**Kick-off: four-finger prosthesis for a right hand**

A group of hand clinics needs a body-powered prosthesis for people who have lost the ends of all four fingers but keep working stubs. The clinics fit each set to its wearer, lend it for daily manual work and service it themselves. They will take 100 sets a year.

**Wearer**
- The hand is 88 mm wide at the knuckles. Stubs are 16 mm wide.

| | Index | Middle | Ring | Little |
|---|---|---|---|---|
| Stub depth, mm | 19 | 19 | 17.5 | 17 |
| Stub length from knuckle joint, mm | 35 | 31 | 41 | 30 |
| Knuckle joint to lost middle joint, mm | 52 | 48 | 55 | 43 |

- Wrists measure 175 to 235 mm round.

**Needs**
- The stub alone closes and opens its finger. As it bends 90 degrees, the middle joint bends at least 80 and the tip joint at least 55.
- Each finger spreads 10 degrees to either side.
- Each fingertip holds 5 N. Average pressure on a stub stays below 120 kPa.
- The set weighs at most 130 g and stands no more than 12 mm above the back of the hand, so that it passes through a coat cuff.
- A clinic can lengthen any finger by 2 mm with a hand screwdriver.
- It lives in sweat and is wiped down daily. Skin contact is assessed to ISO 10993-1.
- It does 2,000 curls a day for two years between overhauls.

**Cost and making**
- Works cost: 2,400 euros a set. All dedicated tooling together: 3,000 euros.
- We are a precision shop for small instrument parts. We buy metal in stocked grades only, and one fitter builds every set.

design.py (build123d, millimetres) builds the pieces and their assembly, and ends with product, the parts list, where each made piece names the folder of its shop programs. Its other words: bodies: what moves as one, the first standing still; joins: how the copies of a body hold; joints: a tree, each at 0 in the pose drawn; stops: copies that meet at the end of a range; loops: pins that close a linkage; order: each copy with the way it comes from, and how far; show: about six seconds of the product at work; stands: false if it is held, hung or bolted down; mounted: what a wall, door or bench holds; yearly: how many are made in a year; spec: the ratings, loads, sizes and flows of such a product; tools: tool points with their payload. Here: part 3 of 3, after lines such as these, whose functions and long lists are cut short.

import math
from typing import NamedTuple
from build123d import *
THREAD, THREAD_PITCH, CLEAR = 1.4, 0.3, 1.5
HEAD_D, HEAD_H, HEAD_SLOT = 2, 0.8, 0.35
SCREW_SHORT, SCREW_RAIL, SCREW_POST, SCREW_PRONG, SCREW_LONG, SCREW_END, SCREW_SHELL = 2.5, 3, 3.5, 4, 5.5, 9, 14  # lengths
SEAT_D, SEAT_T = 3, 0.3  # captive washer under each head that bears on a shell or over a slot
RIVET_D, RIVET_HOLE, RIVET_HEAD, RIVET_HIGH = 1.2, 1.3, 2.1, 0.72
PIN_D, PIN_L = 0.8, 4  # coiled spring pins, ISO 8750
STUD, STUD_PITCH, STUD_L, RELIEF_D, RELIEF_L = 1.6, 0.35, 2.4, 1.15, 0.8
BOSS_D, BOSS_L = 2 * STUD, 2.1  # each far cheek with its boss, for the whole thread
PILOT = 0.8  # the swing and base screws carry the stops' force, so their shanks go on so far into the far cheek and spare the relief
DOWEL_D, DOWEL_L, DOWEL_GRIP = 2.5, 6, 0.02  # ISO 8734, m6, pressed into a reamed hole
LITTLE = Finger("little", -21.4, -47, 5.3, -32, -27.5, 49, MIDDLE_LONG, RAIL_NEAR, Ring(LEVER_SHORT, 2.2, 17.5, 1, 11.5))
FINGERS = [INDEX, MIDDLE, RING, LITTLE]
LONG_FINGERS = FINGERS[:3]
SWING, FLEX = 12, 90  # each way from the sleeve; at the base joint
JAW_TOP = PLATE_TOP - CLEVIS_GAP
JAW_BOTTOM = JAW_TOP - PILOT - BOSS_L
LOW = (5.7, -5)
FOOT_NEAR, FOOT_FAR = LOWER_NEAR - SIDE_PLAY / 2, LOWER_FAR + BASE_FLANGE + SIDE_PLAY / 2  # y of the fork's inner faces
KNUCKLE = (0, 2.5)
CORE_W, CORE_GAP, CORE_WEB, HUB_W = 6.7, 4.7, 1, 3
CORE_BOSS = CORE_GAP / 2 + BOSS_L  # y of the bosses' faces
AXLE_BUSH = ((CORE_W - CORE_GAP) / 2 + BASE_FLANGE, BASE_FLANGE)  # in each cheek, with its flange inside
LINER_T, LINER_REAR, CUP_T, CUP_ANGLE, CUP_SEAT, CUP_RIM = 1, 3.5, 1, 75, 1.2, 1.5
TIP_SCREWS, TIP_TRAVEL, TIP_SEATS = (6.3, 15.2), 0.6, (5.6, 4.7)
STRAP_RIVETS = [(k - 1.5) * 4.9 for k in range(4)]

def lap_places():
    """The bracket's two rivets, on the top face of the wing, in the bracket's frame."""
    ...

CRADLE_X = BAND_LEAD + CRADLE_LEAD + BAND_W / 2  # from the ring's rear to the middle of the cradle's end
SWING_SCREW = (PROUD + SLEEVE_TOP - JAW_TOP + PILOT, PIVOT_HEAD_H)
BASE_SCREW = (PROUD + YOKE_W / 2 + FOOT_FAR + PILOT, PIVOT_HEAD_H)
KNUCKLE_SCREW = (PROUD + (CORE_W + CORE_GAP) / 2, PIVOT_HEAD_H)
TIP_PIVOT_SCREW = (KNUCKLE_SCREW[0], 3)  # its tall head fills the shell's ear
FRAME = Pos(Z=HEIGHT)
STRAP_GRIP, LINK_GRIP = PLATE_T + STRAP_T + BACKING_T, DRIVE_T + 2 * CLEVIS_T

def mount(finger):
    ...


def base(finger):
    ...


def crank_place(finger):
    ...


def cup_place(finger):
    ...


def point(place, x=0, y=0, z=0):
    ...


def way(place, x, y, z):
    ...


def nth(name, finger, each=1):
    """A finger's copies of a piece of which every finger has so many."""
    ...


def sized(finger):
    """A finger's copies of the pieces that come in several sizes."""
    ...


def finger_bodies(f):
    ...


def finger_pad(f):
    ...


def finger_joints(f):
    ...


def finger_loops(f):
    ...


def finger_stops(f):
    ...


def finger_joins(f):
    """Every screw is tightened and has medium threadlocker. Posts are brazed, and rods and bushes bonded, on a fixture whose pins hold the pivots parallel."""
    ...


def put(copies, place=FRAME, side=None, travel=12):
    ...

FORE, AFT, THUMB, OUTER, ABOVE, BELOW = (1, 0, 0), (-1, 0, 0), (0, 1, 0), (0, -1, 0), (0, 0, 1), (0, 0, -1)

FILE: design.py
def finger_order(f):
    own, at, bushes, pins = sized(f), base(f), nth("Knuckle bush", f, 2), nth("Axle pin", f, 2)
    groups = {
        "post": [put(own["post"]), put(nth("Coupling", f), at, ABOVE)],
        "bushed post": [put(f"@{f.name} post"), put(bushes[0], at, OUTER)],
        "rail": [put(own["rail"]), put(nth("Base bush", f), at, THUMB)],
        "rod": [put(own["rod"]), put(nth("Upper rail", f), at, AFT), put(nth("Axle", f), at, THUMB), put(nth("Rail pin", f), at, OUTER), put(pins[0], crank_place(f), BELOW)],
        "linkage": [put(nth("Pivot head", f)), put(bushes[1], at, OUTER), put(own["link"], at, AFT), put(nth("Crank", f), at, AFT), put(nth("Link pin", f, 2), at, OUTER)],
        "ring": [put(own["lever"]), {"put": [own["cup"]], "path": [way(at, 0, 0, 2 * CUP_SEAT), way(at, 40, 0, 0)]}, put(own["liner"], at, FORE, 30),
                 *[put(pad, at, OUTER, 5) for pad in own["felts"]]],
        "hinge": [put(nth("Yoke", f)), put(nth("Base pin", f), at, OUTER), put(own["plates"][1], at, THUMB), put(own["end"], at, OUTER), put(own["plates"][0], at, OUTER),
                  *[put(rivet, at, OUTER) for rivet in nth("Link rivet", f, 2)], *[put("Yoke pad-1", at, THUMB, 4)] * (f == LITTLE)],
        "finger": [
            put(nth("Pivot block", f)), *[{"put": [bush], "path": [way(at, 0, side * AXLE_BUSH[0], 0), way(at, 0, 0, -12)]} for bush, side in zip(nth("Axle bush", f, 2), (1, -1))],
            put(f"@{f.name} linkage", at, BELOW), put(f"@{f.name} rod", at, OUTER, 15), put(pins[1], crank_place(f), BELOW),
            put(f"@{f.name} bushed post", at, AFT, 50), put(nth("Knuckle screw", f), at, OUTER, 25),
            put(nth("Middle fork", f), at, ABOVE), put(own["shell"], at, FORE, 45), put(nth("Fork screw", f), at, ABOVE),
            put(nth("Tip pivot screw", f), at, OUTER), put(nth("Shell screw", f), at, OUTER, 18), put(nth("Fingertip", f), at, FORE, 20),
            put(nth("Tip screw", f) + nth("Tip end screw", f), at, OUTER),
            put(f"@{f.name} rail", at, AFT), put(nth("Post screw", f, 2), at, OUTER), put(f"@{f.name} hinge", at, AFT, 15), put(nth("Rail screw", f, 2), at, OUTER),
            put(nth("Base screw", f), at, OUTER), put(f"@{f.name} ring", at, THUMB, 25), put(nth("Lever screw", f, 2), at, ABOVE)],
    }
    return [{"group": f"{f.name} {name}", "steps": steps} for name, steps in groups.items()]


def frame_order():
    edge = mount(LITTLE)
    steps = [{"group": "plate", "steps": [put("Hand plate-1"), put("Outer bracket-1", edge, OUTER, 25), put(["Lap rivet-1", "Lap rivet-2"], edge * lap_places()[0], ABOVE)]}, put("@plate")]
    for f in LONG_FINGERS:
        steps += [{"group": f"{f.name} sleeve", "steps": [put(nth("Sleeve floor", f)), put(nth("Sleeve", f), FRAME, ABOVE), put(nth("Nose screw", f, 2), FRAME, ABOVE),
                                                        put(sized(f)["pad"], FRAME, BELOW)]},
                  put(f"@{f.name} sleeve", mount(f), FORE), put(nth("Length screw", f), FRAME, ABOVE)]
    return steps + [
        put("Edge sleeve-1", edge, FORE, 15), put(["Edge screw-1", "Edge screw-2"], edge, OUTER), put("Cross link-1", FRAME, BELOW), put("Brace screw-1", FRAME, ABOVE),
        put("Cross strip-1", FRAME, ABOVE), put("Cross screw-1", FRAME, ABOVE), put(["Tab screw-1", "Tab screw-2"], edge, OUTER), put("Sleeve pad-1", edge, THUMB, 5),
        put("Buckle strap-1", FRAME, BELOW, 15),
        # On the bench the strap is folded round the buckle's bar and sewn to itself, and the keeper is sewn round it; the tail is buckled last
        {"put": ["Buckle-1"], "in_place": "threaded"}, {"put": ["Tail strap-1"], "in_place": "threaded"}, {"put": ["Keeper-1"], "in_place": "wound"},
        put(["Backing strip-1", "Backing strip-2"], FRAME, BELOW), put([f"Strap rivet-{k + 1}" for k in range(2 * len(STRAP_RIVETS))], FRAME, ABOVE), put("Plate pad-1", FRAME, BELOW)]


def made(names, material, finish):
    return {name: {"folder": name.lower().replace(" ", "_"), "material": material, "finish": finish} for name in names.split(", ")}


def screws(names, length, washer=0):
    kind = f"machine screw M{THREAD} x {length} with captive washer {SEAT_D}" if washer else f"spectacle screw M{THREAD} x {length}"
    return {name: {"bought": f"{kind}, head {HEAD_D}, slotted, stainless", "material": "stainless steel 304", "finish": STEEL, "grams": round(0.016 + 0.01 * length + 0.045 * washer, 3),
                   "threads": [{"male": True, "d": THREAD, "pitch": THREAD_PITCH, "from": [0, 0, 0], "to": [0, 0, washer - length]}]}
            for name in names.split(", ")}


STEEL = "stainless steel"
pieces = {
    # The frame lies in sweat, so it is austenitic, passivated, and never brazed or quenched.
    **made("Sleeve, Edge sleeve, Yoke, Link pin", "stainless steel 316", STEEL),
    # Hard-rolled strip and hard-drawn wire and bar, 1100 MPa yield
    **made("Hand plate, Outer bracket, Cross link, Lower rail, Short lower rail, Link plate, Short link plate, Long drive end, Short drive end, "
           "Index ring lever, Middle ring lever, Short ring lever, Little ring lever, Index rod, Middle rod, Ring rod, Little rod", "stainless spring steel 301", STEEL),
    # Hardened and ground, so that they do not gall in their eyes
    **made("Swing screw, Base screw, Knuckle screw, Tip pivot screw, Axle", "stainless steel 420", STEEL),
    **made("Cross strip, Coupling, Index post, Middle post, Ring post, Little post", "stainless steel 420", STEEL),
    # Lightly loaded pieces, on whose own metal nothing turns, are of titanium, to save weight
    **made("Upper rail, Pivot block, Middle fork, Pivot head, Sleeve floor, Backing strip", "titanium grade 2", STEEL),
    **made("Base bush, Knuckle bush, Axle bush, Crank, Short tip link, Long tip link", "phosphor bronze", "bronze"),
    **made("Ring cup, Short ring cup", "PA12", "white plastic"),
    **made("Short middle shell, Long middle shell, Fingertip", "resin", "clear"),
    **made("Buckle strap, Tail strap, Keeper", "fabric", "#a9b69d fabric"),
    **made("Plate pad, Knuckle pad, Wide knuckle pad, Sleeve pad, Yoke pad, Prong pad, Ring liner, Short ring liner", "felt", "#e4e2ea felt"),
    **screws("Edge screw, Tab screw, Fork screw", SCREW_SHORT), **screws("Rail screw, Lever screw", SCREW_RAIL), **screws("Post screw, Nose screw", SCREW_POST),
    **screws("Length screw", SCREW_PRONG), **screws("Brace screw", SCREW_LONG),
    **screws("Cross screw", SCREW_RAIL, SEAT_T), **screws("Tip screw", SCREW_LONG, SEAT_T), **screws("Tip end screw", SCREW_END, SEAT_T),
    **screws("Shell screw", SCREW_SHELL, SEAT_T),
    "Base pin": {"bought": f"hardened dowel pin {DOWEL_D} m6 x {DOWEL_L}, stainless, ISO 8734", "material": "stainless steel 420", "finish": STEEL, "grams": 0.22},
    **{name: {"bought": f"coiled spring pin {PIN_D} x {PIN_L}, stainless", "material": "stainless spring steel 301", "finish": STEEL, "grams": 0.003 * PIN_L}
       for name in ("Rail pin", "Axle pin")},
    **{name: {"bought": f"RIVET {RIVET_D}x{grip:g}", "material": "stainless steel 304", "finish": STEEL} for name, grip in (("Strap rivet", STRAP_GRIP), ("Link rivet", LINK_GRIP))},
    "Lap rivet": {"bought": f"countersunk rivet {RIVET_D} x 4, DIN 661, stainless A4", "material": "stainless steel 316", "finish": STEEL, "grams": 0.03, "set": True},
    "Buckle": {"bought": "sliding bar buckle for 18 mm webbing, stainless", "material": "stainless steel 304", "finish": STEEL, "grams": 1.6},
}
pieces["Link pin"]["set"] = True
for name, (plain, _) in {"Swing screw": SWING_SCREW, "Base screw": BASE_SCREW, "Knuckle screw": KNUCKLE_SCREW, "Tip pivot screw": TIP_PIVOT_SCREW}.items():
    pieces[name]["threads"] = [{"male": True, "d": STUD, "pitch": STUD_PITCH, "from": [0, 0, -plain - RELIEF_L], "to": [0, 0, -plain - STUD_L]}]
for name, start, end in [*[(name, (0, 0, JAW_BOTTOM), (0, 0, JAW_TOP - PILOT)) for name in ("Sleeve", "Edge sleeve")],
                         ("Yoke", (LOW[0], FOOT_FAR + PILOT, LOW[1]), (LOW[0], FOOT_FAR + PILOT + BOSS_L, LOW[1])),
                         ("Pivot block", (0, CORE_GAP / 2, KNUCKLE[1]), (0, CORE_BOSS, KNUCKLE[1])), ("Middle fork", (0, CORE_GAP / 2, 0), (0, CORE_BOSS, 0))]:
    pieces[name]["threads"] = [{"male": False, "d": STUD, "pitch": STUD_PITCH, "from": start, "to": end}]

TIP_LOAD = 5
STUB_LOADS = [25, 29, 18, 25]  # what that takes from each stub, on its cup

product = {
    "name": "X-Finger four-finger prosthesis, right hand",
    "yearly": 100,
    "pieces": pieces,
    "bodies": {"frame": ["Hand plate-1"], **{name: copies for f in FINGERS for name, copies in finger_bodies(f).items()}},
    "joins": [["Plate pad-1", "Buckle strap-1", "glue"], ["Plate pad-1", "Tail strap-1", "glue"], ["Sleeve pad-1", "Edge sleeve-1", "glue"], ["Yoke pad-1", "Yoke-4", "glue"],
              ["Keeper-1", "Buckle strap-1", "sew"], *[join for f in FINGERS for join in finger_joins(f)]],
    "joints": [joint for f in FINGERS for joint in finger_joints(f)],
    "loops": [loop for f in FINGERS for loop in finger_loops(f)],
    "stops": [stop for f in FINGERS for stop in finger_stops(f)],
    "tools": [{"on": nth("Fingertip", f)[0], "at": finger_pad(f), "payload_kg": TIP_LOAD / 10} for f in FINGERS],
    "order": [*[group for f in FINGERS for group in finger_order(f)], *frame_order(),
              *[step for f in FINGERS for step in (put(f"@{f.name} finger", base(f), FORE, 10), put(nth("Swing screw", f), FRAME, ABOVE))]],
    "show": [{"move": {"index swing": 2, "middle swing": -2, "ring swing": -8, "little swing": -16}, "seconds": 0.5},
             {"move": {"index swing": -14, "middle swing": -SWING, "ring swing": -SWING}, "seconds": 0.5},
             {"move": {f"{f.name} swing": 0 for f in FINGERS}, "seconds": 0.5},
             {"move": {"little base": FLEX, "ring base": 60, "middle base": 30}, "seconds": 1.1},
             {"move": {f"{f.name} base": FLEX for f in FINGERS}, "seconds": 1.1},
             {"move": {"index base": 0}, "seconds": 0.9},
             {"move": {"middle base": 0, "ring base": 30, "little base": 60}, "seconds": 0.9},
             {"move": {"ring base": 0, "little base": 0}, "seconds": 0.7}],
    "stands": False,
    "mounted": ["Hand plate-1"],  # it is only strapped to the back of the hand, and the sleeves' pads bear on the knuckles
    "spec": {"grams": 100,
             "work": [{"drive": f"{f.name} base", "by": "finger", "out": f"{f.name} tip joint", "travel": 60, "newtons": round(TIP_LOAD * TIP_SCREWS[1])} for f in FINGERS],
             "loads": [{"on": nth("Fingertip", f)[0], "newtons": TIP_LOAD, "way": ABOVE, "at": finger_pad(f)} for f in FINGERS]
             + [{"on": sized(f)["cup"], "newtons": load, "way": BELOW, "at": point(cup_place(f), CRADLE_X - LINER_REAR, 0, CUP_T)} for f, load in zip(FINGERS, STUB_LOADS)]},
}
